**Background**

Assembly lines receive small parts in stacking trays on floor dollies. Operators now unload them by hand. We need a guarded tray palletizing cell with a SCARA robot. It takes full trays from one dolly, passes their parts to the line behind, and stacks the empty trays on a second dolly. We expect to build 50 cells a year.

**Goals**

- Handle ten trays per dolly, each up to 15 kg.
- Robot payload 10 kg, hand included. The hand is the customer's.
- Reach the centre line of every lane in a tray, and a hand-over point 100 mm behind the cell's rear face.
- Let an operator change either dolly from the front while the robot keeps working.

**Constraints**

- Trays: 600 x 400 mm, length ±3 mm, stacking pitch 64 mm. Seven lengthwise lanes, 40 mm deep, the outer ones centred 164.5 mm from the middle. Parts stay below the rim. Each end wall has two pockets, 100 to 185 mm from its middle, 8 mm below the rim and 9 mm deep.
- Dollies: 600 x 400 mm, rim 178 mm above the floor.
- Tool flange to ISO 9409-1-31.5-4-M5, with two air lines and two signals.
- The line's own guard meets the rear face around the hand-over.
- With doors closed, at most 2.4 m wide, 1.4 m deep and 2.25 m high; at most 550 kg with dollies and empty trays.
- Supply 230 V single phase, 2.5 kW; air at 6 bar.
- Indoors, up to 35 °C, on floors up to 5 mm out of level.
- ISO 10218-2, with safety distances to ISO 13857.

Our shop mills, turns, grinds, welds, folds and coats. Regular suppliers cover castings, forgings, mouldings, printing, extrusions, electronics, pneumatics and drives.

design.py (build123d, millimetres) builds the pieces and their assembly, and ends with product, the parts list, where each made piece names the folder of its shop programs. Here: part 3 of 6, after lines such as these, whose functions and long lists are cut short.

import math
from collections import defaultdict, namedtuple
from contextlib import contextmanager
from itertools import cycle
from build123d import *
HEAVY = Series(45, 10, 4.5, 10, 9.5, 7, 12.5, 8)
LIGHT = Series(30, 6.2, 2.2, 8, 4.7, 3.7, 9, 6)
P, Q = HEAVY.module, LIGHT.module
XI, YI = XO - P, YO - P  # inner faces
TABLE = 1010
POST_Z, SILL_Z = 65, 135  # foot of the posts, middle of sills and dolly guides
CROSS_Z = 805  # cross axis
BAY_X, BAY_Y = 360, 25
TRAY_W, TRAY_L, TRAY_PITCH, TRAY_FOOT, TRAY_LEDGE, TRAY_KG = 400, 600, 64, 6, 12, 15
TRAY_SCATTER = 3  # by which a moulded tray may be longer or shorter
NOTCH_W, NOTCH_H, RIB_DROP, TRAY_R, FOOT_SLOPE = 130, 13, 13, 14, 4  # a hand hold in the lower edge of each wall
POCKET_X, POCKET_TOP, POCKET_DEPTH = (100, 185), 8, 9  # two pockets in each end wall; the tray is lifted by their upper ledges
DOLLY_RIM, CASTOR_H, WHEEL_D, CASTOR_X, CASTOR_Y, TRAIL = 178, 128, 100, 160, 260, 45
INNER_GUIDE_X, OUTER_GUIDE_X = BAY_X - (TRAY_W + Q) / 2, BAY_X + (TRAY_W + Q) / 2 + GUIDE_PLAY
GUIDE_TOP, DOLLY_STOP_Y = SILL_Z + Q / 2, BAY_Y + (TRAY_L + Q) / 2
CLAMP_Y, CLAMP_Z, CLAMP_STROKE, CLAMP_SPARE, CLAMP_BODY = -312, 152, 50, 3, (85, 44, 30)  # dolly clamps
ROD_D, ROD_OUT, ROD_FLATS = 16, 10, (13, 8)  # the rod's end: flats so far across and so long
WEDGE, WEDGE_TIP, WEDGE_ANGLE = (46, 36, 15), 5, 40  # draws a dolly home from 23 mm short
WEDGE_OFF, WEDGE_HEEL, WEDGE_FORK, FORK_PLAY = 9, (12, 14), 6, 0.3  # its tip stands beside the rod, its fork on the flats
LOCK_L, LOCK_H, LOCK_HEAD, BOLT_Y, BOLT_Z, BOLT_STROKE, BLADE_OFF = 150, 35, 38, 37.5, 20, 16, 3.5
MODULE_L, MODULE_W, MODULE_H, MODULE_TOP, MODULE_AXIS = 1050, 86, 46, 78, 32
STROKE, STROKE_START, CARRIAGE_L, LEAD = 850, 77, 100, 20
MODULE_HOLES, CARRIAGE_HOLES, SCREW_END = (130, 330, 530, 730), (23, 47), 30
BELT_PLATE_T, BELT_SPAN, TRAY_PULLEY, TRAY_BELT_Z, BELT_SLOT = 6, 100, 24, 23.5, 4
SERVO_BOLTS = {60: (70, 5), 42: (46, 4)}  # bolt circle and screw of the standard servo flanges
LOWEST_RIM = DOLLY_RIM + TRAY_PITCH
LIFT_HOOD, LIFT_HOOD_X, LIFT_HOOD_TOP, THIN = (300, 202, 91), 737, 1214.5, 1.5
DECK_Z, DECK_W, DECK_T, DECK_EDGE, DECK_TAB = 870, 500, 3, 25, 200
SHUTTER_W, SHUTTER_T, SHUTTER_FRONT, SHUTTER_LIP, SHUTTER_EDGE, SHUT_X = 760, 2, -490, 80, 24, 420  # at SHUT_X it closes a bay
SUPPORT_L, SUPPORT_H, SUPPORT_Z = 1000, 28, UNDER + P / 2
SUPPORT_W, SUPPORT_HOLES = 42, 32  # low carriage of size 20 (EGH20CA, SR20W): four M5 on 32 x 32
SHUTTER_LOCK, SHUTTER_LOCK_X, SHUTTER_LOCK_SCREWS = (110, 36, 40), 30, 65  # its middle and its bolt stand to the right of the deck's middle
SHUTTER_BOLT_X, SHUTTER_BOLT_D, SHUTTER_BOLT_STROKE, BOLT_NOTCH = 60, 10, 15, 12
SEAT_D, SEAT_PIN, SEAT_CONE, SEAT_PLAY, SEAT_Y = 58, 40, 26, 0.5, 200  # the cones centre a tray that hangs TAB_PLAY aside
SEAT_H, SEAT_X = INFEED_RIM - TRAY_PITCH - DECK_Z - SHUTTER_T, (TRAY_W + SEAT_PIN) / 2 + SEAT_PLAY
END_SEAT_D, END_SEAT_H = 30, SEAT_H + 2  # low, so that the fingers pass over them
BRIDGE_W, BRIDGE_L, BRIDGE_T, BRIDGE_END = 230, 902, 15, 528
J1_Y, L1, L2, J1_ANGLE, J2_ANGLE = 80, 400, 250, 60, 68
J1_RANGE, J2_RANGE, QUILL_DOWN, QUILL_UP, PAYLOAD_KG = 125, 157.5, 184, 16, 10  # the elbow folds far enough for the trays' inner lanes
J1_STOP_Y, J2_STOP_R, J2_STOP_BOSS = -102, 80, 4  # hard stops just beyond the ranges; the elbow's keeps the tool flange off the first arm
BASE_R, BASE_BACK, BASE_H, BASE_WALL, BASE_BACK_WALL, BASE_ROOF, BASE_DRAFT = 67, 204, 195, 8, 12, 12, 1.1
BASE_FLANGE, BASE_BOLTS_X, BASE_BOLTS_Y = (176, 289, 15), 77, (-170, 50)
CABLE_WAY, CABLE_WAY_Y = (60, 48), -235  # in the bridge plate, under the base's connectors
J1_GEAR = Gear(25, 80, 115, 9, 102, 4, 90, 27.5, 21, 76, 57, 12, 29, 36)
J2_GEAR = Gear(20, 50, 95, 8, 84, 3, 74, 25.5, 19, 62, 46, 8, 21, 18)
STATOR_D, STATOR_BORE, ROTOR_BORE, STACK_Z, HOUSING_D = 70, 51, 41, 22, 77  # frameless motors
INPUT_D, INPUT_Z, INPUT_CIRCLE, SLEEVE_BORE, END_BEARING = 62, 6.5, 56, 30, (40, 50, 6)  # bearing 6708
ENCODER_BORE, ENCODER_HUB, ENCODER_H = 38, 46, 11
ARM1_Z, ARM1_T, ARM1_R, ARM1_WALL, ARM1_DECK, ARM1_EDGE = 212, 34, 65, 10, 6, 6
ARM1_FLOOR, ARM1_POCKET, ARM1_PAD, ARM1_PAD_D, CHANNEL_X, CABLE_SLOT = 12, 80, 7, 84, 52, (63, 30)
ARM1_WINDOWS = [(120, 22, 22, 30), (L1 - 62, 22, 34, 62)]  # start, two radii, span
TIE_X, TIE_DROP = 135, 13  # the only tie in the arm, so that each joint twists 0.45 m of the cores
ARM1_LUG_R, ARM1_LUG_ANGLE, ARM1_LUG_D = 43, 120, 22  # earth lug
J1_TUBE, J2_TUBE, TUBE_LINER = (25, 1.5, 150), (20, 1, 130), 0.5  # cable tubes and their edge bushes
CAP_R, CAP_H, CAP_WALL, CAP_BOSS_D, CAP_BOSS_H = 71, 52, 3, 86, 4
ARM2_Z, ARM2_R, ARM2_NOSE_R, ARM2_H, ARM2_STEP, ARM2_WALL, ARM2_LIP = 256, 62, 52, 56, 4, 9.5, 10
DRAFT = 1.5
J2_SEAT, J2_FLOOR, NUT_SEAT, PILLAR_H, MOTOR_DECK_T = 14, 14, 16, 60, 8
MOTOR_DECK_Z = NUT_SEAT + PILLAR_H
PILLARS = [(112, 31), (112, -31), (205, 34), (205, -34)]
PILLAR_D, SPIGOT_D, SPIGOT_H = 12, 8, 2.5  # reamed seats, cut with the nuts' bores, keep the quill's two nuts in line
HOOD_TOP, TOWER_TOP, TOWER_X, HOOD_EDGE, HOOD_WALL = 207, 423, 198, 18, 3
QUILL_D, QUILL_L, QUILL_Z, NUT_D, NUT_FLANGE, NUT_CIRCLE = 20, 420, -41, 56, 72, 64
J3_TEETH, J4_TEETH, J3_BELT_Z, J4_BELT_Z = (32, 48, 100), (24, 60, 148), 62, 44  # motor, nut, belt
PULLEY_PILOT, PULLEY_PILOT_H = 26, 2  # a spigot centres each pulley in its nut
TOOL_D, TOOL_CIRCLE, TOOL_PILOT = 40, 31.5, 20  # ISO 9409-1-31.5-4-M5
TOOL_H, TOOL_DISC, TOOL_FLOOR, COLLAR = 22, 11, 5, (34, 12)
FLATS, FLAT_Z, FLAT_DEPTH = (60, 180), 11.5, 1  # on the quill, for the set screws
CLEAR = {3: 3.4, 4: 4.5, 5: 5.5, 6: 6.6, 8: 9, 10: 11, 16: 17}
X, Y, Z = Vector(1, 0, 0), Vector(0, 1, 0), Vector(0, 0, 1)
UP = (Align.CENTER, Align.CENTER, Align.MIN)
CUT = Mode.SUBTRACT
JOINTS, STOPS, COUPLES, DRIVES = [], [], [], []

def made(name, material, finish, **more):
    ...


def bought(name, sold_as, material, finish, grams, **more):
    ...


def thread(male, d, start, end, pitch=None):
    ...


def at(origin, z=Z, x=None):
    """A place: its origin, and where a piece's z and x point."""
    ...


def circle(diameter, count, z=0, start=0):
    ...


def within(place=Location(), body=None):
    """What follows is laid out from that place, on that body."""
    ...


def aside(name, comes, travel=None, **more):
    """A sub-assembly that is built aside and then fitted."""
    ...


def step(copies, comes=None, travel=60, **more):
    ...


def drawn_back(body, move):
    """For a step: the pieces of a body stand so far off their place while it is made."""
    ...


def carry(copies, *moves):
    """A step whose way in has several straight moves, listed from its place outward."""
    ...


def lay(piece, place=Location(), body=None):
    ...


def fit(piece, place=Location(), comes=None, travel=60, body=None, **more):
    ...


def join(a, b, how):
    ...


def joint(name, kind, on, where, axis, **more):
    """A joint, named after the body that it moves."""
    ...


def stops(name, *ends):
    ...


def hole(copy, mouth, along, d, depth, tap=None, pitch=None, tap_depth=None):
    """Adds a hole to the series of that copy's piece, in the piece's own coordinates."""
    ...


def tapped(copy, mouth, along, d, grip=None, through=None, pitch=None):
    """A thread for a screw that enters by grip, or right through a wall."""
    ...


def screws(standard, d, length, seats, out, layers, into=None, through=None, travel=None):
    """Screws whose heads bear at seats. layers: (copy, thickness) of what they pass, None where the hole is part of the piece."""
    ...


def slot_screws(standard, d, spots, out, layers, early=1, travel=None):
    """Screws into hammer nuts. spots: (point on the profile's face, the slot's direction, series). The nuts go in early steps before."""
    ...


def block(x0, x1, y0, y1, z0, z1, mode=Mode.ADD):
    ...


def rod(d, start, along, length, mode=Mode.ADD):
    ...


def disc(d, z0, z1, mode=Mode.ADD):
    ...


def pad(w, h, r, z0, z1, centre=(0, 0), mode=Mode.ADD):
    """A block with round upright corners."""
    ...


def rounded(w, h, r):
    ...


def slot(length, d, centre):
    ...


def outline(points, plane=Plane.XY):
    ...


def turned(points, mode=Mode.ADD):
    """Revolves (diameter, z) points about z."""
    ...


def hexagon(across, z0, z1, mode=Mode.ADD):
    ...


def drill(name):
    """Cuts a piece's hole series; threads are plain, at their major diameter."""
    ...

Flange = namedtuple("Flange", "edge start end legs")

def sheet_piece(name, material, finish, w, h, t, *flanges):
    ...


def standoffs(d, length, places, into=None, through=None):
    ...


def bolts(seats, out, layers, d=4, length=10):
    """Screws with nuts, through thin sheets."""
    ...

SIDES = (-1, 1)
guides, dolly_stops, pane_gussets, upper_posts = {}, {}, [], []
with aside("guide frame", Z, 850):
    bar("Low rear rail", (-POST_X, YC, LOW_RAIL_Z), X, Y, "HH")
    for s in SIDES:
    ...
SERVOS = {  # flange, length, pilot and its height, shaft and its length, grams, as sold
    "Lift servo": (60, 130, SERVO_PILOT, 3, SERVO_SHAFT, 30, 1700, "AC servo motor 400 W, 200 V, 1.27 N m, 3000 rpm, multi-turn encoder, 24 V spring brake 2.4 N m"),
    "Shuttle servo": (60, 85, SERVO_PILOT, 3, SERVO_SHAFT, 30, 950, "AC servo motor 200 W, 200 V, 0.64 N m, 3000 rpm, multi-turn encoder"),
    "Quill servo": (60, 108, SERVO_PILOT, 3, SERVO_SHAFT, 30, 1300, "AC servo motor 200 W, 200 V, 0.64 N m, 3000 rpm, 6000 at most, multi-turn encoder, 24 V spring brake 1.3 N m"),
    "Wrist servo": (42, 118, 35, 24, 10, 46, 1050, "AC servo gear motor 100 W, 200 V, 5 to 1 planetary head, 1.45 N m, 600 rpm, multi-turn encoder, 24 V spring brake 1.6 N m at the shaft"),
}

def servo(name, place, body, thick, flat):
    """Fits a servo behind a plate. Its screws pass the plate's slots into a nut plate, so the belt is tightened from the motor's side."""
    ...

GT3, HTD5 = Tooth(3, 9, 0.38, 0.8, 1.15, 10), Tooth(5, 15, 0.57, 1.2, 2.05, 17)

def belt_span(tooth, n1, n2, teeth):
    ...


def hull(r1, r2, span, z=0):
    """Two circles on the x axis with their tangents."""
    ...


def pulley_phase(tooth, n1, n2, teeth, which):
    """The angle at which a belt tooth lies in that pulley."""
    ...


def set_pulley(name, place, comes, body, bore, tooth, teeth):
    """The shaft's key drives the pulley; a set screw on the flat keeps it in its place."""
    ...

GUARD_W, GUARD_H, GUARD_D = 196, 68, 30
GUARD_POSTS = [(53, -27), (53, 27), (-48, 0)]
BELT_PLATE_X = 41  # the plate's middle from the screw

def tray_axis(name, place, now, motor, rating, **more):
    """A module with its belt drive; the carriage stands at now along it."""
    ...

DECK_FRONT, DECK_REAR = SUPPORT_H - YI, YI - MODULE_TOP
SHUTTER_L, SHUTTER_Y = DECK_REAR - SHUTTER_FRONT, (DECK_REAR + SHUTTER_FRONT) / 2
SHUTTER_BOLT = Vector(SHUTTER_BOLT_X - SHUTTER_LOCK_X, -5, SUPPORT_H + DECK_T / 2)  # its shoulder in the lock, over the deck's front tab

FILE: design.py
def shutter_lock(lock, s):
    """It senses the steel support carriage below it when the shutter closes that bay, and shoots its bolt into the deck's front tab."""
    with within(at((s * SHUT_X + SHUTTER_LOCK_X, -YI, TABLE - P / 2), Y, X)):
        switch, bolt = lay("Shutter switch"), lay("Shutter switch bolt", body=lock)
        step([switch, bolt], Z, 60)
        slot_screws("ISO7380", 5, [((k * SHUTTER_LOCK_SCREWS, 0, 0), X, HEAVY) for k in SIDES], Z, [(switch, 6)], travel=SHUTTER_LOCK[2] + 20)
        joint(lock, "slide", "frame", SHUTTER_BOLT, Y, range=[0, SHUTTER_BOLT_STROKE], after={"shuttle": -BAY_X - s * SHUT_X})
    stops(lock, (0, bolt, switch), (SHUTTER_BOLT_STROKE, bolt, switch))
    DRIVES.append({"joint": lock, "by": [switch, bolt], "rated": 10, "peak": 25, "speed": 200})


def shuttle():
    start = STROKE_START + STROKE / 2
    place = at((start, YI, CROSS_Z), -Y, -X)
    carriage, belt_plate = tray_axis("shuttle", place, start + BAY_X, "Shuttle servo", 180)
    with within(place * at((MODULE_L + BELT_PLATE_T, 0, MODULE_AXIS), X)):
        standoffs(5, GUARD_D, [Pos(x, y, 0) for x, y in GUARD_POSTS], belt_plate, BELT_PLATE_T)
        guard = fit("Belt guard", at((BELT_PLATE_X, GUARD_H / 2 - MODULE_AXIS, GUARD_D + THIN), -Z), Z, 40)
        screws("ISO7380", 5, 10, [(x, y, GUARD_D + THIN) for x, y in GUARD_POSTS], Z, [(guard, THIN)])
    with within(at((0, -YI, SUPPORT_Z), Y, X)):
        rail, runner = lay("Support rail"), lay("Support carriage", Pos(-BAY_X, 0, 0), "shuttle")
        carry([rail, runner], Z * 250, Y * 65, X * 1500)
        spots = [((x, 0, 0), X, HEAVY) for x in range(-450, 451, 180)]
        for spot, _, _ in spots:
            hole(rail, Vector(spot) + Z * 15.5, -Z, 9.5, 7)
        slot_screws("ISO4762", 5, spots, Z, [(rail, 8.5)])
    with within(Pos(-BAY_X, 0, 0), "shuttle"):
        with aside("shuttle deck", [-Z * 305, Y * 1150]):  # between the rear beams, and up
            deck, seats = fit("Shuttle deck", Pos(0, (DECK_FRONT + DECK_REAR) / 2, DECK_Z - DECK_T)), []
            shutter = fit("Shutter", Pos(0, SHUTTER_Y, DECK_Z), Z, 110)
            bolts([(s * SEAT_X, SHUTTER_FRONT + 60, DECK_Z + SHUTTER_T) for s in SIDES], Z, [(shutter, SHUTTER_T), (deck, DECK_T)])
            for x, y in ((j * SEAT_X, BAY_Y + k * SEAT_Y) for j in SIDES for k in SIDES):
                seats.append(fit("Tray seat", Pos(x, y, DECK_Z + SHUTTER_T), Z))
                screws("ISO7380", 6, 16, [(x, y, DECK_Z - DECK_T)], -Z, [(deck, DECK_T), (shutter, SHUTTER_T)], seats[-1])
            for s, play in ((-1, SEAT_PLAY + TRAY_SCATTER), (1, SEAT_PLAY)):  # in the tray's hand holds; the rear one is the datum
                y = BAY_Y + s * (TRAY_L / 2 - TRAY_LEDGE + play + END_SEAT_D / 2)
                post = fit("End seat", Pos(0, y, DECK_Z + SHUTTER_T), Z)
                screws("ISO7380", 6, 16, [(0, y, DECK_Z - DECK_T)], -Z, [(deck, DECK_T), (shutter, SHUTTER_T)], post)
        spots = [(j * CARRIAGE_HOLES[0], DECK_REAR - DECK_T, CROSS_Z + k * CARRIAGE_HOLES[1]) for j in SIDES for k in SIDES]
        screws("ISO7380", 6, 12, spots, -Y, [(deck, DECK_T)], carriage)
        spots = [(j * SUPPORT_HOLES / 2, DECK_FRONT + DECK_T, SUPPORT_Z + k * SUPPORT_HOLES / 2) for j in SIDES for k in SIDES]
        screws("ISO7380", 5, 10, spots, Y, [(deck, DECK_T)], runner)
    for bay, s in (("infeed", -1), ("work", 1)):
        shutter_lock(bay + " shutter lock", s)
    return seats


# ======================================================================================================================
# Trays and dollies
# ======================================================================================================================
DOLLY = "floor dolly 600 x 400, ribbed deck, two swivel castors with brake and two fixed castors 100, 250 kg"
bought("Tray", "stacking tray 600 x 400 x 70 with lanes", "PP", "#8fa9bd plastic", 1300, prop=True)
bought("Dolly deck", DOLLY, "ABS", "#6c8296 plastic", 2200)
bought("Swivel fork", DOLLY, "mild steel", "#77727c paint", 380)
bought("Fixed fork", DOLLY, "mild steel", "#77727c paint", 260)
bought("Dolly wheel", DOLLY, "PA6", "#5c5862 plastic", 170)


def tray_body(height, lanes):
    """Its rim is z = 0; the next tray's foot stands in the rim."""
    pad(TRAY_W, TRAY_L, TRAY_R, -height, 0)
    pad(TRAY_W - 2 * TRAY_LEDGE + 2, TRAY_L - 2 * TRAY_LEDGE + 2, 6, -lanes, 0, mode=CUT)
    for k in range(-3, 3):
        x = (k + 0.5) * 54
        block(x - 5, x + 5, TRAY_LEDGE - 1 - TRAY_L / 2, TRAY_L / 2 - TRAY_LEDGE + 1, -lanes, -RIB_DROP)
    for y in (-144, 0, 144):
        block(TRAY_LEDGE - 1 - TRAY_W / 2, TRAY_W / 2 - TRAY_LEDGE + 1, y - 3, y + 3, -lanes, -RIB_DROP - 8)


def make_tray():
    with BuildPart() as tray:
        tray_body(TRAY_PITCH, 40)
        loft([Pos(0, 0, -TRAY_PITCH - z) * rounded(TRAY_W - 2 * (TRAY_LEDGE + lead), TRAY_L - 2 * (TRAY_LEDGE + lead), 6)
              for z, lead in ((0, 0), (TRAY_FOOT, FOOT_SLOPE))])  # the foot's slope finds the tray below
        for s in SIDES:
            for k in SIDES:
                block(*(k * x for x in POCKET_X), s * TRAY_L / 2, s * (TRAY_L / 2 - POCKET_DEPTH), 6 - TRAY_PITCH, -POCKET_TOP, CUT)
            block(-TRAY_W / 2, TRAY_W / 2, s * TRAY_L / 2, s * (TRAY_L / 2 - 2), -2.5, 0, CUT)
            block(-NOTCH_W / 2, NOTCH_W / 2, s * TRAY_L / 2, s * (TRAY_L / 2 - TRAY_LEDGE), -TRAY_PITCH, NOTCH_H - TRAY_PITCH, CUT)
            block(s * TRAY_W / 2, s * (TRAY_W / 2 - TRAY_LEDGE), -NOTCH_W / 2, NOTCH_W / 2, -TRAY_PITCH, NOTCH_H - TRAY_PITCH, CUT)
    return tray.part


def make_dolly_deck():
    with BuildPart() as deck:
        tray_body(DOLLY_RIM - CASTOR_H, 30)
    return deck.part


def fork(trail):
    """Hangs from z = 0; the wheel trails toward -y."""
    axle = WHEEL_D / 2 - CASTOR_H
    pad(76, 76, 8, -4, 0)
    disc(70, -16, -4)
    extrude(outline([(34, -16), (-34 - trail / 3, -16), (-trail - 14, axle - 12), (14 - trail, axle - 12)], Plane.YZ), amount=22, both=True)
    block(-18, 18, -100, 100, -CASTOR_H, -20, CUT)
    rod(10, (-22, -trail, axle), X, 44)


def make_swivel_fork():
    with BuildPart() as castor:
        fork(TRAIL)
        extrude(outline([(-40, -16), (-85, -22), (-110, -42), (-108, -45), (-84, -26), (-40, -20)], Plane.YZ), amount=17, both=True)  # brake pedal
    return castor.part


def make_fixed_fork():
    with BuildPart() as castor:
        fork(0)
    return castor.part


def make_dolly_wheel():
    with BuildPart() as wheel:
        Cylinder(WHEEL_D / 2, 34)
        fillet(wheel.edges().filter_by(GeomType.CIRCLE), 7)
        Hole(5.05)
    return wheel.part


# ---- Dolly clamps: a wedge at the front outer corner presses the dolly against its stop and the inner guide
CLAMP = f"stopper air cylinder 25 x {CLAMP_STROKE}, double-acting, non-rotating rod {ROD_D} for 500 N across, its end with two flats and a female M8"
CLAMP_OUT, BRACKET_SPAN = CLAMP_STROKE - CLAMP_SPARE, XI - OUTER_GUIDE_X - Q / 2
bought("Clamp cylinder", CLAMP, "aluminium 6061", "aluminium", 230)
bought("Clamp rod", CLAMP, "steel C45", "bright steel", 160)
bought("Home switch", "capacitive proximity switch 24 V, set to 2 mm", "PBT-GF30", "black plastic", 40)
made("Clamp wedge", "mild steel S235", "zinc steel")
sheet_piece("Clamp bracket", "mild steel S235", "zinc steel", BRACKET_SPAN, 100, 3, *(Flange(e, -50, 50, [(28, -1)]) for e in ("+X", "-X")))
WEDGE_SLOPE = math.tan(math.radians(WEDGE_ANGLE))
CORNER = Vector(BAY_X + TRAY_W / 2 - TRAY_R, BAY_Y - TRAY_L / 2 + TRAY_R) + (-Y * TRAY_R).rotate(Axis.Z, WEDGE_ANGLE)  # where the wedge bears
WEDGE_X = CORNER.X + WEDGE[0] - (CORNER.Y - CLAMP_Y - WEDGE_OFF - WEDGE_TIP) / WEDGE_SLOPE
CLAMP_X = WEDGE_X + CLAMP_OUT + ROD_OUT


def make_clamp_cylinder():
    """The rod leaves at z = 0 toward +z."""
    long, w, high = CLAMP_BODY
    with BuildPart() as body:
        pad(w, high, 2, -long, 0)
        disc(ROD_D + 0.1, -22, 0, CUT)
        disc(25.1, -32 - CLAMP_STROKE, -22, CUT)
        drill("Clamp cylinder")
    return body.part


def make_clamp_rod():
    """Drawn retracted."""
    foot = -32 - CLAMP_STROKE
    with BuildPart() as piston:
        turned([(0, foot), (25, foot), (25, foot + 10), (ROD_D, foot + 10), (ROD_D, ROD_OUT), (0, ROD_OUT)])
        for s in SIDES:
            block(s * ROD_FLATS[0] / 2, s * ROD_D, -ROD_D, ROD_D, ROD_OUT - ROD_FLATS[1], ROD_OUT, CUT)
        drill("Clamp rod")
    return piston.part


def make_clamp_wedge():
    """It points along x from the rod's end, whose flats keep it level. Turned over, it serves the other bay."""
    (long, w, thick), (heel, side) = WEDGE, WEDGE_HEEL
    with BuildPart() as wedge:
        with BuildSketch() as plan:
            Polygon((-WEDGE_FORK, -side), (heel, -side), (heel, WEDGE_OFF), (long, WEDGE_OFF), (long, WEDGE_OFF + WEDGE_TIP),
                    (long - (w - WEDGE_TIP) / WEDGE_SLOPE, WEDGE_OFF + w), (-WEDGE_FORK, WEDGE_OFF + w), align=None)
            fillet(plan.vertices(), 2)
            Rectangle(WEDGE_FORK, ROD_FLATS[0] + FORK_PLAY, align=(Align.MAX, Align.CENTER), mode=CUT)
        extrude(amount=thick)
        drill("Clamp wedge")
    return wedge.part


def make_home_switch():
    with BuildPart() as switch:
        pad(60, Q - 2, 3, 0, 4)
        pad(24, Q - 2, 3, 4, 18)
        drill("Home switch")
    return switch.part


def dolly_clamp(name, s):
    """Returns the wedge."""
    long, w, high = CLAMP_BODY
    axis = Vector(s * CLAMP_X, CLAMP_Y, CLAMP_Z + high / 2)
    with aside(name, Z, 100):
        bracket = fit("Clamp bracket", at((s * (XI - BRACKET_SPAN / 2), CLAMP_Y, CLAMP_Z - 3), Z, X * s))
        with within(at(axis, -X * s, -Y * s)):
            body, piston = lay("Clamp cylinder"), lay("Clamp rod", Pos(0, 0, CLAMP_OUT), name)
            step([body, piston], Y, 30)
            screws("ISO7380", 5, 12, [(k * 17.5, -high / 2 - 3, z) for k in SIDES for z in (-10, 10 - long)], -Y, [(bracket, 3)], body)
            joint(name, "slide", "frame", (0, 0, 0), Z, range=[-CLAMP_OUT, 0])
        heel = Vector(s * WEDGE_X, CLAMP_Y, axis.Z)
        wedge = fit("Clamp wedge", at(heel + Z * s * WEDGE[2] / 2, -Z * s, -X * s), -X * s, 20, name)
        with within(body=name):
            screws("ISO4762", 8, 25, [heel - X * s * WEDGE_HEEL[0]], -X * s, [(wedge, WEDGE_HEEL[0])], piston, travel=50)
    for x, out, series, early in ((OUTER_GUIDE_X + Q / 2, X * s, LIGHT, 2), (XI, -X * s, HEAVY, 3)):
        slot_screws("ISO7380", 5, [((s * x, CLAMP_Y + y, SILL_Z), Y, series) for y in (-35, 35)], out, [(bracket, 3)], early=early)
    stops(name, (-CLAMP_OUT, piston, body))
    DRIVES.append({"joint": name, "by": [body, piston], "rated": 240, "peak": 290, "speed": 100})
    switch = fit("Home switch", Pos(s * BAY_X, DOLLY_STOP_Y, GUIDE_TOP), Z)
    slot_screws("ISO7380", 5, [((s * BAY_X + x, DOLLY_STOP_Y, GUIDE_TOP), X, LIGHT) for x in (-21, 21)], Z, [(switch, 4)], travel=30)
    return wedge


def dolly(bay, s, trays, wedge):
    name, clamp = bay + " dolly", bay + " clamp"
    with within(Pos(s * BAY_X, BAY_Y, 0), name), aside(name, -Y, 1000, aside=drawn_back(clamp, X * s * CLAMP_OUT)):
        parts = [lay("Dolly deck", Pos(0, 0, DOLLY_RIM))]
        for x in (-CASTOR_X, CASTOR_X):
            for piece, y, trail in (("Swivel fork", -CASTOR_Y, TRAIL), ("Fixed fork", CASTOR_Y - TRAIL, 0)):
                parts += [lay(piece, Pos(x, y, CASTOR_H)), lay("Dolly wheel", at((x, y - trail, WHEEL_D / 2), X))]
        step(parts)
        below = parts[0]
        for k in range(trays):
            tray = fit("Tray", Pos(0, 0, LOWEST_RIM + k * TRAY_PITCH), Z, 20)
            join(tray, below, "rests")
            below = tray
        joint(name, "slide", "frame", (0, 0, SILL_Z), -Y, range=[0, 900], comes_out=True, after={bay + " door lock": -BOLT_STROKE, bay + " door": 120, clamp: -CLAMP_OUT})
    stops(name, (0, parts[0], dolly_stops[s]))
    stops(clamp, (0, wedge, parts[0]))  # it stalls on the dolly, with stroke to spare


# ======================================================================================================================
# Robot
# ======================================================================================================================
# Its screws and set screws, and those of the tray axes, grippers and dolly clamps, go in with medium threadlocker.
WHITE = "#ececf0 paint"
made("Bridge plate", "mild steel S235", "zinc steel")
made("Robot base", "aluminium A356", WHITE)
made("First arm", "aluminium A356", WHITE)
made("Second arm", "aluminium A356", "#0a78c8 paint")
made("Shoulder cap", "PA12", "#101c78 plastic")
made("Arm hood", "PA6", "#ececf0 plastic")
made("Arm cover", "aluminium 5052-H32", WHITE)
made("Motor deck", "aluminium 6061-T6", "aluminium")
made("Pillar", "aluminium 6061-T6", "aluminium")
made("Tool flange", "steel C45", "blackened steel")
GEARS = {"Shoulder": J1_GEAR, "Elbow": J2_GEAR}
TUBES = {"Shoulder": J1_TUBE, "Elbow": J2_TUBE}

for name, g, (rated, watts, torque, grams) in (("Shoulder", J1_GEAR, (63, 750, 2.4, 2100)), ("Elbow", J2_GEAR, (25, 400, 1.27, 1330))):
    sold_as = f"strain wave reducer, hollow unit {g.size}, {g.ratio} to 1, {rated} N m, bore {g.bore}, with crossed roller bearing and seals"
    for part, share, finish in (("reducer", 0.7, "grey steel"), ("output", 0.2, "bright steel"), ("wave generator", 0.1, "bright steel")):
        bought(f"{name} {part}", sold_as, "alloy steel", finish, round(share * grams))
    sold_as = f"frameless servo motor {STATOR_D} x {g.stack}, {watts} W, 200 V, {torque} N m, 3000 rpm, 4500 at most"
    bought(name + " stator", sold_as, "laminated silicon steel and copper", "copper", 15 * g.stack)
    bought(name + " rotor", sold_as, "steel ring with neodymium magnets", "nickel", 6 * g.stack)
    made(name + " motor housing", "aluminium 6061-T6", "aluminium")
    made(name + " rotor sleeve", "stainless steel 303", "stainless steel")
    made(name + " cable tube", "aluminium 6061-T6", "aluminium")
    bought(name + " tube bush", "edge bush with a rounded mouth, for tube {} x {}".format(*TUBES[name]), "PTFE", "white plastic", 1)
BEARING, ENCODER = "sealed ball bearing 6708, 40 x 50 x 6", f"magnetic encoder ring and reader 51, hub bore {ENCODER_BORE}, 18 bit, 5 V, counts turns on a 3.6 V battery"
QUILL = f"ball screw spline {QUILL_D} x {LEAD}, hollow shaft, two rotary nuts in angular-contact bearings"
bought("End bearing outer ring", BEARING, "bearing steel", "bright steel", 13)
bought("End bearing inner ring", BEARING, "bearing steel", "bright steel", 10)
bought("Encoder ring", ENCODER, "stainless steel 430", "dark grey steel", 30)
bought("Encoder reader", ENCODER, "PBT-GF30", "black plastic", 8)
bought("Quill", QUILL, "bearing steel", "bright steel", 650)
bought("Nut housing", QUILL, "bearing steel", "bright steel", 290)
bought("Spline nut", QUILL, "bearing steel", "bright steel", 240)
bought("Screw nut", QUILL, "bearing steel", "bright steel", 280)
bought("Stop collar", f"slit clamp collar {QUILL_D} x {COLLAR[0]} with its screw", "mild steel", "blackened steel", 50)
bought("Conduit socket", "conduit socket M25 with flange and dome cap", "PA6", "black plastic", 60, threads=[thread(True, 25, (0, 0, 0), (0, 0, -12), 1.5)])
bought("Base connector", "circular connector M25, 25 poles, 250 V 8 A, earthed shell, with keyed angle plug", "zinc", "black plastic", 55, threads=[thread(True, 25, (0, 0, 0), (0, 0, -12), 1.5)])
bought("Air fitting", "push-in bulkhead fitting M10 x 1 for 6 mm tube", "brass C360", "nickel", 14, threads=[thread(True, 10, (0, 0, 0), (0, 0, -8), 1)])
bought("Release socket", "surface-mounted D-sub socket, 15 poles, for a brake release box", "zinc", "dark grey plastic", 20)
bought("Hand coupler", "coupling insert 12 with two air ports and a socket of four poles", "brass C360", "nickel", 12)
STOP_POSTS = {"Shoulder stop": (30, 35, 16, 30, 12), "Elbow stop": (30, 11, 12, 10, 10)}  # diameter, height, stud, its length, key
for (name, (d, high, stud, length, _)), finish in zip(STOP_POSTS.items(), ("black rubber", "white plastic")):
    bought(name, f"stop post {d} x {high}, steel in a polyurethane sleeve, stud M{stud}", "steel C45", finish, round(d * d * high / 200),
           threads=[thread(True, stud, (0, 0, 0), (0, 0, -length))])
bought("Cable tie", "cable tie with self-adhesive mount 25 x 25", "PA6", "white plastic", 3)
for name, (n1, n2, teeth), bore in (("Quill", J3_TEETH, 14), ("Wrist", J4_TEETH, 10)):
    bought(name + " motor pulley", f"timing pulley 3MGT, {n1} teeth, 9 mm belt, bore {bore} with keyway", "aluminium 6061", "aluminium", n1)
    bought(name + " nut pulley", f"timing pulley 3MGT, {n2} teeth, 9 mm belt, flange mounted on a spigot of {PULLEY_PILOT}", "aluminium 6061", "aluminium", n2)
    bought(name + " belt", f"timing belt 3MGT, 9 wide, endless, {3 * teeth} long", "rubber", "black rubber", teeth // 16)
J3_X, J4_X = L2 - belt_span(GT3, *J3_TEETH), L2 - belt_span(GT3, *J4_TEETH)


def make_bridge_plate():
    """Its origin lies under the shoulder axis."""
    with BuildPart() as plate:
        pad(BRIDGE_W, BRIDGE_L, 3, 0, BRIDGE_T, (0, BRIDGE_END - BRIDGE_L / 2 - J1_Y))
        pad(*CABLE_WAY, 8, 0, BRIDGE_T, (0, CABLE_WAY_Y), CUT)
        drill("Bridge plate")
    return plate.part


def lean(height, degrees=DRAFT):
    return height * math.tan(math.radians(degrees))


def base_plan(inset, z, corner, more=0):
    r, back = BASE_R - inset, inset + more - BASE_BACK
    rim = Wire([Edge.make_three_point_arc((r, 0, z), (0, r, z), (-r, 0, z)), *(Edge.make_line((*a, z), (*b, z)) for a, b in
                (((-r, 0), (-r, back)), ((-r, back), (r, back)), ((r, back), (r, 0))))])
    plan = Face(rim)
    return plan.fillet_2d(corner, [v for v in plan.vertices() if v.Y < -1])


def base_body(stock=0):
    """The outside of the casting, with stock on its roof and under its flange."""
    w, long, thick = BASE_FLANGE
    with BuildPart() as body:
        loft([Pos(0, long / 2 - BASE_BACK - 4, z) * rounded(w - 2 * lean(z, 2), long - 2 * lean(z, 2), 12 - lean(z, 2)) for z in (-stock, thick)])
        loft([base_plan(lean(z, BASE_DRAFT), z, 12 - lean(z, BASE_DRAFT)) for z in (thick, BASE_H + stock)])
        fillet(body.faces().filter_by(Plane.XY).sort_by(Axis.Z)[1].inner_wires()[0].edges(), 2)
    return body.part


def base_room(stock=0):
    with BuildPart() as room:
        loft([base_plan(BASE_WALL + lean(z, BASE_DRAFT), z, 8 - lean(z, BASE_DRAFT), BASE_BACK_WALL - BASE_WALL) for z in (-stock, BASE_H - BASE_ROOF)])
        fillet(room.faces().sort_by(Axis.Z)[-1].edges(), 3)
    return room.part


def make_robot_base():
    with BuildPart() as base:
        add(base_body())
        add(base_room(), mode=CUT)
        disc(J1_GEAR.body, BASE_H - BASE_ROOF, BASE_H, CUT)  # H7 seat of the reducer
        drill("Robot base")
    return base.part


def first_arm_body(stock=0):
    """Its underside is z = 0."""
    with BuildPart() as body:
        loft([hull(ARM1_R - lean(z, 2), ARM1_R - lean(z, 2), L1, z) for z in (-stock, ARM1_T)])
        fillet(body.faces().sort_by(Axis.Z)[-1].edges(), ARM1_EDGE)
        with Locations((L1, 0, ARM1_T)):
            Cone(ARM1_PAD_D / 2, ARM1_PAD_D / 2 - lean(ARM1_PAD + stock, 5), ARM1_PAD + stock, align=UP)
        fillet(body.faces().filter_by(Plane.XY).sort_by(Axis.Z)[1].inner_wires()[0].edges(), 3)
    return body.part


def first_arm_room(stock=0):
    """A closed box, stiff against twist, takes the cables. Two windows below carry the core, and let the cables be tied."""
    start, r = CHANNEL_X + ARM1_R - ARM1_WALL, ARM1_R - ARM1_WALL
    with BuildPart() as room:
        loft([Pos(start, 0, 0) * hull(r - lean(z, 2), r - lean(z, 2), L1 - start, z) for z in (ARM1_DECK, ARM1_T - ARM1_DECK)])
        fillet([e for f in room.faces().filter_by(Plane.XY) for e in f.edges()], 4)
        for x, r1, r2, span in ARM1_WINDOWS:
            extrude(Pos(x, 0, 0) * hull(r1, r2, span, -stock), amount=ARM1_DECK + stock, dir=Z)
        with Locations((L1 - J2_STOP_R, 0, ARM1_T - ARM1_DECK - J2_STOP_BOSS)):  # boss for the elbow's stop
            Cone(13, 13 + J2_STOP_BOSS, J2_STOP_BOSS, align=UP, mode=CUT)
    return room.part


ARM1_SEAT = BASE_H + J1_GEAR.high - ARM1_Z  # depth of the pilot for the shoulder's output
ELBOW_FACE = ARM2_Z + J2_SEAT - J2_GEAR.high - ARM1_Z
ELBOW_SEATS = ARM1_T - ARM1_DECK + 2
ARM1_LUG = Vector(ARM1_LUG_R, 0, ARM1_FLOOR).rotate(Axis.Z, ARM1_LUG_ANGLE)


def make_first_arm():
    with BuildPart() as arm:
        add(first_arm_body())
        add(first_arm_room(), mode=CUT)
        disc(J1_GEAR.face + 0.04, 0, ARM1_SEAT, CUT)
        disc(ARM1_POCKET, ARM1_FLOOR, ARM1_T, CUT)
        rod(ARM1_LUG_D, ARM1_LUG, Z, ARM1_T, CUT)
        extrude(Pos(0, 0, ARM1_FLOOR) * slot(CABLE_SLOT[0] - CABLE_SLOT[1] / 2, CABLE_SLOT[1], (CABLE_SLOT[0] / 2 - CABLE_SLOT[1] / 4, 0)), amount=ARM1_T, mode=CUT)
        disc(J1_TUBE[0] + 0.05, 0, ARM1_T, CUT)
        rod(J2_GEAR.face + 0.04, (L1, 0, ELBOW_FACE), Z, ARM1_PAD, CUT)
        rod(J2_GEAR.out_circle + 14, (L1, 0, 0), Z, ELBOW_SEATS, CUT)
        rod(J2_TUBE[0] + 0.05, (L1, 0, 0), Z, 2 * ARM1_T, CUT)
        drill("First arm")
    return arm.part


def make_arm_cover():
    with BuildPart() as cover:
        extrude(hull(ARM1_R - 0.5, ARM1_R - 0.5, L1), amount=THIN, dir=Z)
        disc(2 * CAP_R + 2, 0, THIN, CUT)
        block(-CAP_R, 40, -CAP_R, CAP_R, 0, THIN, CUT)
        drill("Arm cover")
    return cover.part


def make_shoulder_cap():
    """It lies on the first arm at z = 0."""
    with BuildPart() as cap:
        disc(2 * CAP_R, CAP_WALL - CAP_H, CAP_WALL)
        fillet(cap.faces().sort_by(Axis.Z)[-1].edges(), 4)
        disc(CAP_BOSS_D, CAP_WALL, CAP_WALL + CAP_BOSS_H)
        fillet(cap.faces().sort_by(Axis.Z)[-1].edges(), CAP_WALL)
        disc(2 * (CAP_R - CAP_WALL), -CAP_H, 0, CUT)
        disc(CAP_BOSS_D - 4 * CAP_WALL, 0, CAP_BOSS_H, CUT)
        block(10, CAP_R, -CAP_R, CAP_R, -CAP_H, 0, CUT)
        drill("Shoulder cap")
    return cap.part


def arm2_plan(inset, z):
    return hull(ARM2_R - inset, ARM2_NOSE_R - inset, L2, z)


def second_arm_body():
    """A tub, parted at the ledge that the hood stands on; a lip above it locates the hood."""
    with BuildPart() as body:
        loft([arm2_plan(lean(ARM2_H - z), z) for z in (ARM2_STEP, ARM2_H)])
        fillet(body.faces().sort_by(Axis.Z)[0].edges(), 8)
        with Locations((0, 0, ARM2_STEP)):
            Cone(ARM2_R - 12, ARM2_R - 9.5, ARM2_STEP, align=(Align.CENTER, Align.CENTER, Align.MAX))
        loft([arm2_plan(HOOD_WALL + 2 + lean(z - ARM2_H, 3), z) for z in (ARM2_H, ARM2_H + ARM2_LIP)])
    return body.part


def second_arm_room():
    """Its floor rises to a boss round the elbow's reducer."""
    top, boss = ARM2_H + ARM2_LIP, J2_SEAT + J2_FLOOR + 2
    with BuildPart() as room:
        loft([arm2_plan(ARM2_WALL + lean(top - z), z) for z in (NUT_SEAT + 2, top)])
        fillet(room.faces().sort_by(Axis.Z)[0].edges(), 3)
        extrude(outline([(-ARM2_R, 0), (56, 0), (52, boss), (-ARM2_R, boss)], Plane.XZ), amount=ARM2_R, both=True, mode=CUT)
    return room.part


def make_second_arm():
    with BuildPart() as arm:
        add(second_arm_body())
        add(second_arm_room(), mode=CUT)
        disc(J2_GEAR.flange + 1, 0, J2_SEAT, CUT)
        disc(J2_GEAR.body, 0, ARM2_H, CUT)  # H7 seat of the reducer
        disc(J2_GEAR.flange + 1, J2_SEAT + J2_FLOOR, ARM2_H, CUT)
        rod(NUT_D, (L2, 0, 0), Z, ARM2_H, CUT)  # H7 seat of the spline nut
        rod(NUT_FLANGE + 2, (L2, 0, NUT_SEAT), Z, 10, CUT)
        for x, y in PILLARS:
            rod(16, (x, y, NUT_SEAT), Z, 10, CUT)
            rod(SPIGOT_D, (x, y, NUT_SEAT), -Z, SPIGOT_H + 1, CUT)
        drill("Second arm")
    return arm.part


def hood_body(inset=0, low=ARM2_H):
    """The hood's outer body, or with an inset the room in it: one drafted body, stepped down behind the quill tower."""
    top, step_z = TOWER_TOP - inset, HOOD_TOP - inset
    wall = lambda z: TOWER_X + inset + lean(z - HOOD_TOP)
    with BuildPart() as hood:
        loft([arm2_plan(inset + lean(z - ARM2_H), z) for z in (low, top)])
        shoulder = outline([(-2 * ARM2_R, step_z), (wall(step_z), step_z), (wall(top + 1), top + 1), (-2 * ARM2_R, top + 1)], Plane.XZ)
        shoulder = shoulder.fillet_2d(6 + inset, [v for v in shoulder.vertices() if v.X > 0 and v.Z < top])
        extrude(shoulder, amount=2 * ARM2_R, both=True, mode=CUT)
        deck = hood.faces().filter_by(Plane.XY).sort_by(Axis.Z)[1]
        fillet(deck.edges().sort_by(Axis.X)[0], HOOD_EDGE - inset)
        fillet(hood.faces().sort_by(Axis.Z)[-1].edges(), 7 - inset)
    return hood.part


def make_arm_hood():
    with BuildPart() as hood:
        add(hood_body())
        add(hood_body(HOOD_WALL, ARM2_H - 1), mode=CUT)
        drill("Arm hood")
    return hood.part


def motor_deck_plan():
    with BuildSketch() as plan:
        Polygon((62, -44), (L2, -39), (L2, 39), (62, 44), align=None)
        fillet(plan.vertices().group_by(Axis.X)[0], 10)
        with Locations((L2, 0)):
            Circle(39)
    return plan.sketch


def deck_slots():
    """Pilot and screw slots of the two servos: centre, width."""
    for x, name in ((J3_X, "Quill servo"), (J4_X, "Wrist servo")):
        circle_d, d = SERVO_BOLTS[SERVOS[name][0]]
        yield Vector(x, 0), SERVOS[name][2] + 0.2
        yield from ((p + X * x, CLEAR[d]) for p in circle(circle_d, 4, start=45))


def make_motor_deck():
    with BuildPart() as deck:
        extrude(motor_deck_plan(), amount=MOTOR_DECK_T, dir=Z)
        rod(NUT_D, (L2, 0, 0), Z, MOTOR_DECK_T, CUT)  # H7 seat of the screw nut
        for x, y in PILLARS:
            rod(SPIGOT_D, (x, y, 0), Z, SPIGOT_H + 1, CUT)
        for centre, d in deck_slots():
            extrude(slot(BELT_SLOT / 2, d, centre), amount=MOTOR_DECK_T, mode=CUT)
        drill("Motor deck")
    return deck.part


PILLAR_END = [(SPIGOT_D - 0.62, SPIGOT_H), (SPIGOT_D - 0.02, SPIGOT_H - 0.3), (SPIGOT_D - 0.02, 0), (PILLAR_D - 1, 0), (PILLAR_D, -0.5)]  # from a shoulder


def make_pillar():
    with BuildPart() as pillar:
        turned([(0, -SPIGOT_H), *((d, -z) for d, z in PILLAR_END), *((d, PILLAR_H + z) for d, z in PILLAR_END[::-1]), (0, PILLAR_H + SPIGOT_H)])
        drill("Pillar")
    return pillar.part


TOOL_OUTSIDE = [(TOOL_D - 1, 0), (TOOL_D, 0.5), (TOOL_D, TOOL_DISC), (32, TOOL_DISC), (32, TOOL_H - 0.5), (31, TOOL_H)]
TOOL_INSIDE = [(QUILL_D + 1.02, TOOL_H), (QUILL_D + 0.02, TOOL_H - 0.5), (QUILL_D + 0.02, TOOL_FLOOR), (12, TOOL_FLOOR)]
TOOL_RECESS = [(TOOL_PILOT + 1, 0), (TOOL_PILOT, 0.5), (TOOL_PILOT, 3), (12, 3)]


def make_tool_flange():
    with BuildPart() as flange:
        turned(TOOL_OUTSIDE + TOOL_INSIDE + TOOL_RECESS[::-1])
        drill("Tool flange")
    return flange.part


# ---- Joint units. A reducer's seat is z = 0 and its output looks up. A motor starts at the reducer's far face.
def make_reducer(name):
    g = GEARS[name]
    with BuildPart() as case:
        turned([(g.bore + 6.2, -g.depth), (g.body - 1.03, -g.depth), (g.body - 0.03, 0.5 - g.depth), (g.body - 0.03, 0), (g.flange, 0), (g.flange, g.thick),
                (g.body, g.thick), (g.body, g.high - 5), (g.face + 0.1, g.high - 5), (g.face + 0.1, 8.1), (g.face + 6.2, 8.1), (g.face + 6.2, 1.9), (g.bore + 6.2, 1.9)])
        if g is J1_GEAR:  # spigot for the motor housing
            turned([(INPUT_D + 2, -g.depth), (STATOR_D, -g.depth), (STATOR_D, -g.depth - 3), (INPUT_D + 2, -g.depth - 3)])
        drill(name + " reducer")
    return case.part


def make_output(name):
    g = GEARS[name]
    with BuildPart() as output:
        turned([(g.bore + 6.2, 2), (g.face + 6, 2), (g.face + 6, 8), (g.face, 8), (g.face, g.high - 0.5), (g.face - 1, g.high), (g.bore + 6.2, g.high)])
        drill(name + " output")
    return output.part


def make_wave_generator(name):
    g = GEARS[name]
    low = -g.depth - INPUT_Z
    with BuildPart() as shaft:
        turned([(g.bore, low), (INPUT_D - 0.02, low), (INPUT_D - 0.02, -g.depth - 0.1), (g.bore + 6.1, -g.depth - 0.1), (g.bore + 6.1, g.high - 1), (g.bore, g.high - 1)])
        drill(name + " wave generator")
    return shaft.part


def housing_profile(name):
    """Outside and inside as (diameter, z), from the reducer's end."""
    g = GEARS[name]
    shoulder = STACK_Z + g.stack
    seat, end = shoulder + 6.5, shoulder + 17
    if g is J1_GEAR:
        outside, mouth = [(g.body - 0.6, 0), (g.body - 0.6, 7), (HOUSING_D, 7)], [(STATOR_D + 1.05, 0), (STATOR_D + 0.05, 0.5)]
    else:
        low = J2_FLOOR - g.depth
        outside, mouth = [(g.flange - 1, low), (g.flange - 1, 2.5), (HOUSING_D, 2.5)], [(g.body + 1, low), (g.body, low + 0.5), (g.body, 0.5), (STATOR_D + 0.05, 2.5)]
    inside = mouth + [(STATOR_D + 0.05, shoulder), (67, shoulder), (67, seat), (END_BEARING[1] + 1, seat), (END_BEARING[1] + 0.02, seat + 0.5), (END_BEARING[1] + 0.02, end - 2), (47.5, end - 2), (47.5, end)]
    return outside + [(HOUSING_D, end - 0.5), (HOUSING_D - 1, end)], inside


def sleeve_profile(name):
    """Its seats fall in steps: magnets, end bearing, encoder ring."""
    bearing, low, bore = STACK_Z + GEARS[name].stack + 8, INPUT_Z - 2, END_BEARING[0]
    encoder, end = bearing + 11, bearing + 11 + ENCODER_H
    outside = [(INPUT_D + 4, low), (INPUT_D + 4, INPUT_Z + 5), (44, INPUT_Z + 5), (44, STACK_Z), (ROTOR_BORE - 0.03, STACK_Z), (ROTOR_BORE - 0.03, bearing),
               (bore + 0.01, bearing), (bore + 0.01, encoder - 0.5), (bore - 0.99, encoder), (ENCODER_BORE - 0.02, encoder), (ENCODER_BORE - 0.02, end - 0.5), (ENCODER_BORE - 1.02, end)]
    return outside, [(INPUT_D, low), (INPUT_D, INPUT_Z), (SLEEVE_BORE, INPUT_Z), (SLEEVE_BORE, end)]


def turned_piece(name, outside, inside):
    with BuildPart() as part:
        turned(outside + inside[::-1])
        drill(name)
    return part.part


def ring(inner, outer, z0, z1):
    with BuildPart() as part:
        turned([(inner, z0), (outer, z0), (outer, z1), (inner, z1)])
    return part.part


def make_stator(name):
    stack = GEARS[name].stack
    with BuildPart() as stator:
        turned([(STATOR_BORE, 0), (STATOR_D, 0), (STATOR_D, stack), (STATOR_BORE, stack)])
        turned([(STATOR_BORE + 1, -5), (STATOR_D - 5, -5), (STATOR_D - 5, stack + 5), (STATOR_BORE + 1, stack + 5)])  # end windings
    return stator.part


def make_rotor(name):
    return ring(ROTOR_BORE, STATOR_BORE - 1.2, 0, GEARS[name].stack)


def make_cable_tube(name):
    d, wall, length = TUBES[name]
    return ring(d - 2 * wall, d, 0, length)


def make_tube_bush(name):
    """The tube's end is z = 0."""
    d, wall, _ = TUBES[name]
    bore = d - 2 * (wall + TUBE_LINER)
    with BuildPart() as bush:
        turned([(bore, -8), (d - 2 * wall + 0.04, -8), (d - 2 * wall + 0.04, 0), (d - 0.1, 0), (d - 0.1, 2), (bore, 2)])
        fillet(bush.faces().sort_by(Axis.Z)[-1].inner_wires()[0].edges(), wall + TUBE_LINER - 0.1)
    return bush.part


def cable_tube(name, place, arm, travel):
    """It keeps the cores off the spinning bore, and its bushes keep them off its own ends."""
    with within(place), aside(name.lower() + " cable tube", -Z, travel):
        tube = fit(name + " cable tube")
        for z, out in ((0, -Z), (TUBES[name][2], Z)):
            join(fit(name + " tube bush", at((0, 0, z), out), out, 15), tube, "press")
    join(tube, arm, "glue")


def make_end_bearing_outer_ring():
    bore, outer, wide = END_BEARING
    with BuildPart() as race:
        turned([(outer, 0), (outer, wide), (46.5, wide), (46.5, 4.03), (47.55, 4.03), (47.55, 1.97), (46.5, 1.97), (46.5, 0)])
    return race.part


def make_end_bearing_inner_ring():
    bore, outer, wide = END_BEARING
    with BuildPart() as race:
        turned([(bore, 0), (43.5, 0), (43.5, 2), (47.5, 2), (47.5, 4), (43.5, 4), (43.5, wide), (bore, wide)])
    return race.part


def make_encoder_ring():
    with BuildPart() as wheel:
        turned([(ENCODER_BORE, 0), (51, 0), (51, 6), (ENCODER_HUB, 6), (ENCODER_HUB, ENCODER_H), (ENCODER_BORE, ENCODER_H)])
        drill("Encoder ring")
    return wheel.part


def make_encoder_reader():
    with BuildPart() as reader:
        block(26, 36, -14, 14, 0, 8)
        drill("Encoder reader")
    return reader.part


def gear_unit(name, seat, fixed, moving, on_casting):
    """Reducer and motor of a joint. on_casting(fit_reducer, fit_housing, motor) mounts them, for each joint has its own way.

    For service the encoder ring is loosened, the housing slides off the end bearing, and the sleeve's screws are reached past the magnets.
    """
    g, rotor = GEARS[name], name.lower() + " rotor"
    end = STACK_Z + g.stack + 17
    motor = seat * at((0, 0, -g.depth), -Z)

    def fit_reducer():
        with within(seat):
            parts = [lay(name + " reducer", body=fixed), lay(name + " output", body=moving), lay(name + " wave generator", body=rotor)]
            step(parts)
            joint(rotor, "hinge", fixed, (0, 0, 0), Z)
        with within(motor, rotor):
            with aside(rotor, Z, 20):
                sleeve = fit(name + " rotor sleeve")
                magnets = fit(name + " rotor", Pos(0, 0, STACK_Z), Z, 75)
                rings = [lay("End bearing outer ring", Pos(0, 0, end - 9), fixed), lay("End bearing inner ring", Pos(0, 0, end - 9))]
                step(rings, Z, 30)
            join(magnets, sleeve, "glue")
            join(rings[1], sleeve, "press")
            screws("ISO4762", 3, 10, circle(INPUT_CIRCLE, 6, INPUT_Z + 5), Z, [(sleeve, 5)], parts[2], through=INPUT_Z - 0.1)
        return *parts, magnets

    def fit_housing():
        with within(motor, fixed):
            with aside(name.lower() + " motor", Z, 100):
                housing = fit(name + " motor housing")
                stator = fit(name + " stator", Pos(0, 0, STACK_Z), -Z, 80)
            join(stator, housing, "glue")
            hole(housing, (-30, 0, end), -Z, 6, 10.5)  # way for the leads
            with within(Pos(0, 0, end + 2), rotor):
                wheel = fit("Encoder ring", comes=Z, travel=20)
                for out in (Y, -X):
                    spot = Z * (ENCODER_H - 2.5)
                    tapped(wheel, spot + out * ENCODER_HUB / 2, -out, 3, through=4.2)
                    fit("Set screw M3x4", at(spot + out * (ENCODER_BORE / 2 + 3.99), out), out, 10)
            reader = fit("Encoder reader", Pos(0, 0, end), Z, 20)
            screws("ISO4762", 3, 14, [(30.5, y, end + 8) for y in (-9, 9)], Z, [(reader, 8)], housing, through=10.5)
        return housing, stator

    reducer, output, generator, magnets, stator = on_casting(fit_reducer, fit_housing, motor)
    rated, peak = (63, 137) if g is J1_GEAR else (25, 56)
    COUPLES.append({"follows": rotor, "drive": name.lower(), "ratio": -g.ratio, "between": [generator, output], "unit": True})
    DRIVES.append({"joint": name.lower(), "by": [stator, magnets], "rated": rated, "peak": peak, "speed": 4500 * 6 // g.ratio})
    return output


# ---- Quill unit
def make_nut_housing():
    """Its flange sits on z = 0."""
    with BuildPart() as housing:
        turned([(42.1, -11.5), (NUT_D - 0.02, -11.5), (NUT_D - 0.02, 0), (NUT_FLANGE, 0), (NUT_FLANGE, 7), (NUT_D - 1, 7), (NUT_D - 1, 18), (42.1, 18),
                (42.1, 10.05), (48.1, 10.05), (48.1, -4.05), (42.1, -4.05)])
        drill("Nut housing")
    return housing.part


def quill_nut(name, low, high, keyed, pulley_face):
    with BuildPart() as nut:
        turned([(QUILL_D + 0.06, low), (42, low), (42, -4), (48, -4), (48, 10), (42, 10), (42, high), (QUILL_D + 0.06, high)])
        for p in circle(QUILL_D, 3 * keyed, low):
            rod(2.94, p, Z, high - low)  # ball rows
        disc(PULLEY_PILOT, pulley_face, pulley_face - math.copysign(PULLEY_PILOT_H + 0.5, pulley_face), CUT)
        drill(name)
    return nut.part


def make_spline_nut():
    face = J4_BELT_Z - 6 - NUT_SEAT
    return quill_nut("Spline nut", NUT_LOW, face, True, face)


def make_screw_nut():
    face = J3_BELT_Z + 6 - DECK_TOP
    return quill_nut("Screw nut", face, NUT_HIGH, False, face)


def make_quill():
    """The ball screw's track is left plain."""
    with BuildPart() as shaft:
        turned([(12, 0), (QUILL_D - 1, 0), (QUILL_D, 0.5), (QUILL_D, QUILL_L - 0.5), (QUILL_D - 1, QUILL_L), (12, QUILL_L)])
        for p in circle(QUILL_D, 3):
            rod(3, p, Z, QUILL_L, CUT)
        with Locations(*[Rot(0, 0, angle) for angle in FLATS]):  # sunk flats: the flange can neither turn nor drop
            block(QUILL_D / 2 - FLAT_DEPTH, QUILL_D, -QUILL_D / 2, QUILL_D / 2, FLAT_Z - 3, FLAT_Z + 3, CUT)
    return shaft.part


def make_stop_collar():
    d, high = COLLAR
    with BuildPart() as collar:
        turned([(QUILL_D, 0), (d - 1, 0), (d, 0.5), (d, high - 0.5), (d - 1, high), (QUILL_D, high)])
        block(0, d, -0.75, 0.75, 0, high, CUT)
        rod(5, (13.5, -9, high / 2), Y, 18)
    return collar.part


def make_conduit_socket():
    with BuildPart() as socket:
        turned([(19, -12), (25, -12), (25, 0), (76, 0), (76, 7), (48, 10), (48, 26), (51, 26), (51, 72), (0, 72), (0, 55), (19, 55)])
        fillet(socket.faces().sort_by(Axis.Z)[-1].edges(), 13)
    return socket.part


def make_stop_post(name):
    d, high, stud, length, key = STOP_POSTS[name]
    with BuildPart() as post:
        turned([(0, -length), (stud, -length), (stud, 0), (d, 0), (d, high - 1), (d - 2, high), (0, high)])
        hexagon(key, high - 6, high, CUT)
    return post.part


def elbow_stop(arm, spot, out, thick):
    tapped(arm, spot, -out, STOP_POSTS["Elbow stop"][2], through=thick)
    fit("Elbow stop", at(spot, out), out, 20)


def make_release_socket():
    with BuildPart() as socket:
        pad(40, 14, 2, 0, 2)
        pad(25, 10, 3, 2, 8)
        pad(23, 8, 2, 4, 8, mode=CUT)
        drill("Release socket")
    return socket.part


def make_hand_coupler():
    with BuildPart() as coupler:
        disc(11.96, 0, 20)
        for p in circle(6.4, 2):
            rod(2.5, p, Z, 20, CUT)
        rod(3.5, (0, 3.5, 0), Z, 6, CUT)
    return coupler.part


def make_base_connector():
    with BuildPart() as connector:
        turned([(0, -16), (20, -16), (20, -12), (25, -12), (25, 0), (36, 0), (36, 4), (30, 4), (30, 9), (35, 9), (35, 24), (31, 27), (0, 27)])
    return connector.part


def make_cable_tie():
    """It hangs from z = 0."""
    with BuildPart() as tie:
        pad(25, 25, 2, -3, 0)
        rod(21, (-2.4, 0, -TIE_DROP), X, 4.8)
        rod(18.5, (-2.4, 0, -TIE_DROP), X, 4.8, CUT)
    return tie.part


def tie(holder, spot, out, along):
    join(fit("Cable tie", at(spot, -out, along), out, 40), holder, "glue")


def make_air_fitting():
    with BuildPart() as fitting:
        turned([(4, -8), (10, -8), (10, 0), (12, 0), (12, 14), (6, 14), (6, 4), (4, 4)])
        turned([(11, 0), (15, 0), (15, 5), (11, 5)])
    return fitting.part


DECK_TOP, NUT_LOW, NUT_HIGH, TOOL_Z = MOTOR_DECK_Z + MOTOR_DECK_T, -11, 24, QUILL_Z - TOOL_FLOOR


def second_arm():
    """The second arm with the elbow drive and the quill unit. Returns the elbow's output and the tool flange."""
    def on_casting(fit_reducer, fit_housing, motor):
        with aside("elbow reducer", -Z, 110):
            reducer, output, generator, magnets = fit_reducer()
        housing, stator = fit_housing()
        g = J2_GEAR
        screws("ISO4762", g.screw, 30, circle(g.circle, 12, J2_SEAT - g.thick), -Z, [(reducer, g.thick), (arm, J2_FLOOR)], housing, through=14)
        return reducer, output, generator, magnets, stator

    arm = fit("Second arm")
    elbow_stop(arm, (J2_STOP_R, 0, ARM2_STEP), -Z, NUT_SEAT + 2 - ARM2_STEP)
    output = gear_unit("Elbow", at((0, 0, J2_SEAT), -Z), "elbow", "shoulder", on_casting)
    wheels, nuts = {}, {}

    def nut_unit(name, piece, body, seat, into, belt_z, teeth):
        with within(Pos(L2, 0, 0)):
            housing, nuts[name] = lay("Nut housing", Pos(0, 0, seat)), lay(piece, Pos(0, 0, seat), body)
            step([housing, nuts[name]], Z, 70)
            screws("ISO4762", 4, 14, circle(NUT_CIRCLE, 6, seat + 7, 30), Z, [(housing, 7)], into, through=12 if into == arm else MOTOR_DECK_T)
            out = Z if belt_z > seat else -Z
            with within(Rot(0, 0, pulley_phase(GT3, *teeth, 1)), body):
                wheels[name] = fit(name + " nut pulley", Pos(0, 0, belt_z), out, 20)
                seats = [p + out * 2.8 for p in circle(32, 4, belt_z, 45)]
                for p in seats:
                    hole(wheels[name], p, out, 6, 3.2)
                screws("ISO4762", 3, 14, seats, out, [(wheels[name], 8.8)], nuts[name])

    nut_unit("Wrist", "Spline nut", "wrist", NUT_SEAT, arm, J4_BELT_Z, J4_TEETH)
    pillars = [fit("Pillar", Pos(x, y, NUT_SEAT), Z, 70) for x, y in PILLARS]
    for pillar, (x, y) in zip(pillars, PILLARS):
        hole(arm, (x, y, ARM2_STEP), Z, 10, 3)
        screws("ISO7380", 5, 16, [(x, y, ARM2_STEP + 3)], -Z, [(arm, NUT_SEAT - SPIGOT_H - ARM2_STEP - 3)], pillar)
        tapped(pillar, (x, y, MOTOR_DECK_Z + SPIGOT_H), -Z, 5, 11.5)
    motors = {}
    with aside("motor deck", Z, 90):
        deck = fit("Motor deck", Pos(0, 0, MOTOR_DECK_Z))
        nut_unit("Quill", "Screw nut", "screw nut", DECK_TOP, deck, J3_BELT_Z, J3_TEETH)
        for name, x, z, teeth in (("Quill", J3_X, J3_BELT_Z, J3_TEETH), ("Wrist", J4_X, J4_BELT_Z, J4_TEETH)):
            rotor = name.lower() + " rotor"
            case, shaft = servo(name + " servo", at((x, 0, DECK_TOP), -Z), rotor, MOTOR_DECK_T, -pulley_phase(GT3, *teeth, 0))
            wheel = set_pulley(name + " motor pulley", Pos(x, 0, z) * Rot(0, 0, pulley_phase(GT3, *teeth, 0)), -Z, rotor, SERVOS[name + " servo"][4], GT3, teeth[0])
            motors[name] = (case, shaft, wheel, Pos(x, 0, z))
    for name, follows in (("Quill", "screw nut"), ("Wrist", "wrist")):
        belt = fit(name + " belt", motors[name][3], in_place="wound")  # it is slipped in before the quill passes through it
        COUPLES.append({"follows": name.lower() + " rotor", "drive": follows, "between": [motors[name][2], wheels[name]], "belt": belt})
    screws("ISO4762", 5, 16, [(x, y, DECK_TOP) for x, y in PILLARS[2:]], Z, [(deck, MOTOR_DECK_T)])
    for x, y in PILLARS[:2]:
        hole(deck, (x, y, DECK_TOP), -Z, CLEAR[5], MOTOR_DECK_T)
    standoffs(5, HOOD_TOP - HOOD_WALL - DECK_TOP, [Pos(x, y, DECK_TOP) for x, y in PILLARS[:2]])
    with within(Pos(L2, 0, 0), "quill"):
        quill = fit("Quill", Pos(0, 0, QUILL_Z), Z, 170)
        collars = [fit("Stop collar", Pos(0, 0, DECK_TOP + NUT_HIGH + QUILL_DOWN), Z, 100),
                   fit("Stop collar", Pos(0, 0, NUT_SEAT + NUT_LOW - QUILL_UP - COLLAR[1]), -Z, 40)]
        join(fit("Hand coupler", Pos(0, 0, QUILL_Z), -Z, 30), quill, "glue")  # the hand's air and signals end here
        flange = fit("Tool flange", Pos(0, 0, TOOL_Z), -Z, 30)
        for collar in collars:
            join(collar, quill, "clamp")
        for p in circle(TOOL_CIRCLE, 4, TOOL_Z, 45):
            tapped(flange, p, Z, 5, 5)
        hole(flange, (TOOL_CIRCLE / 2, 0, TOOL_Z), Z, 5, 6)  # H7, for the hand's dowel
        for out in (X.rotate(Axis.Z, angle) for angle in FLATS):
            tapped(flange, out * 16 + Z * (QUILL_Z + FLAT_Z), -out, 5, through=7)
            fit("Set screw M5x6", at(out * (QUILL_D / 2 - FLAT_DEPTH + 6) + Z * (QUILL_Z + FLAT_Z), out), out, 12)
        joint("wrist", "hinge", "elbow", (0, 0, NUT_SEAT), Z, range=[-360, 360])
        joint("screw nut", "hinge", "elbow", (0, 0, DECK_TOP), Z)
        joint("quill", "slide", "wrist", (0, 0, NUT_SEAT), Z, range=[-QUILL_DOWN, QUILL_UP])
    stops("quill", (-QUILL_DOWN, collars[0], nuts["Quill"]), (QUILL_UP, collars[1], nuts["Wrist"]))
    # To keep the height, the controller also turns the screw nut with the wrist; the couple has the lead alone
    COUPLES.append({"follows": "screw nut", "drive": "quill", "ratio": -360 / LEAD, "between": [nuts["Quill"], quill], "unit": True})
    # Both nuts are braked: with one alone, the quill would screw itself down
    DRIVES.append({"joint": "quill", "by": list(motors["Quill"][:2]), "rated": 200, "peak": 600, "speed": 1330, "brake": True, "with": "wrist"})
    DRIVES.append({"joint": "wrist", "by": list(motors["Wrist"][:2]), "rated": 3.4, "peak": 6.7, "speed": 1200, "brake": True})
    with aside("hood", Z, 330):
        hood = fit("Arm hood")
        hole(hood, (5, 0, HOOD_TOP), -Z, 25.5, HOOD_WALL)
        fit("Conduit socket", Pos(5, 0, HOOD_TOP), Z, 20)
        fit("Panel nut M25", at((5, 0, HOOD_TOP - HOOD_WALL), -Z), -Z, 20)
    screws("ISO7380", 5, 12, [(x, y, HOOD_TOP) for x, y in PILLARS[:2]], Z, [(hood, HOOD_WALL)])
    return output, flange


BASE_AT = Pos(0, J1_Y, TABLE + BRIDGE_T)
ARM1_AT = BASE_AT * Pos(0, 0, ARM1_Z) * Rot(0, 0, J1_ANGLE)
ARM2_AT = ARM1_AT * Pos(L1, 0, ARM2_Z - ARM1_Z) * Rot(0, 0, J2_ANGLE)
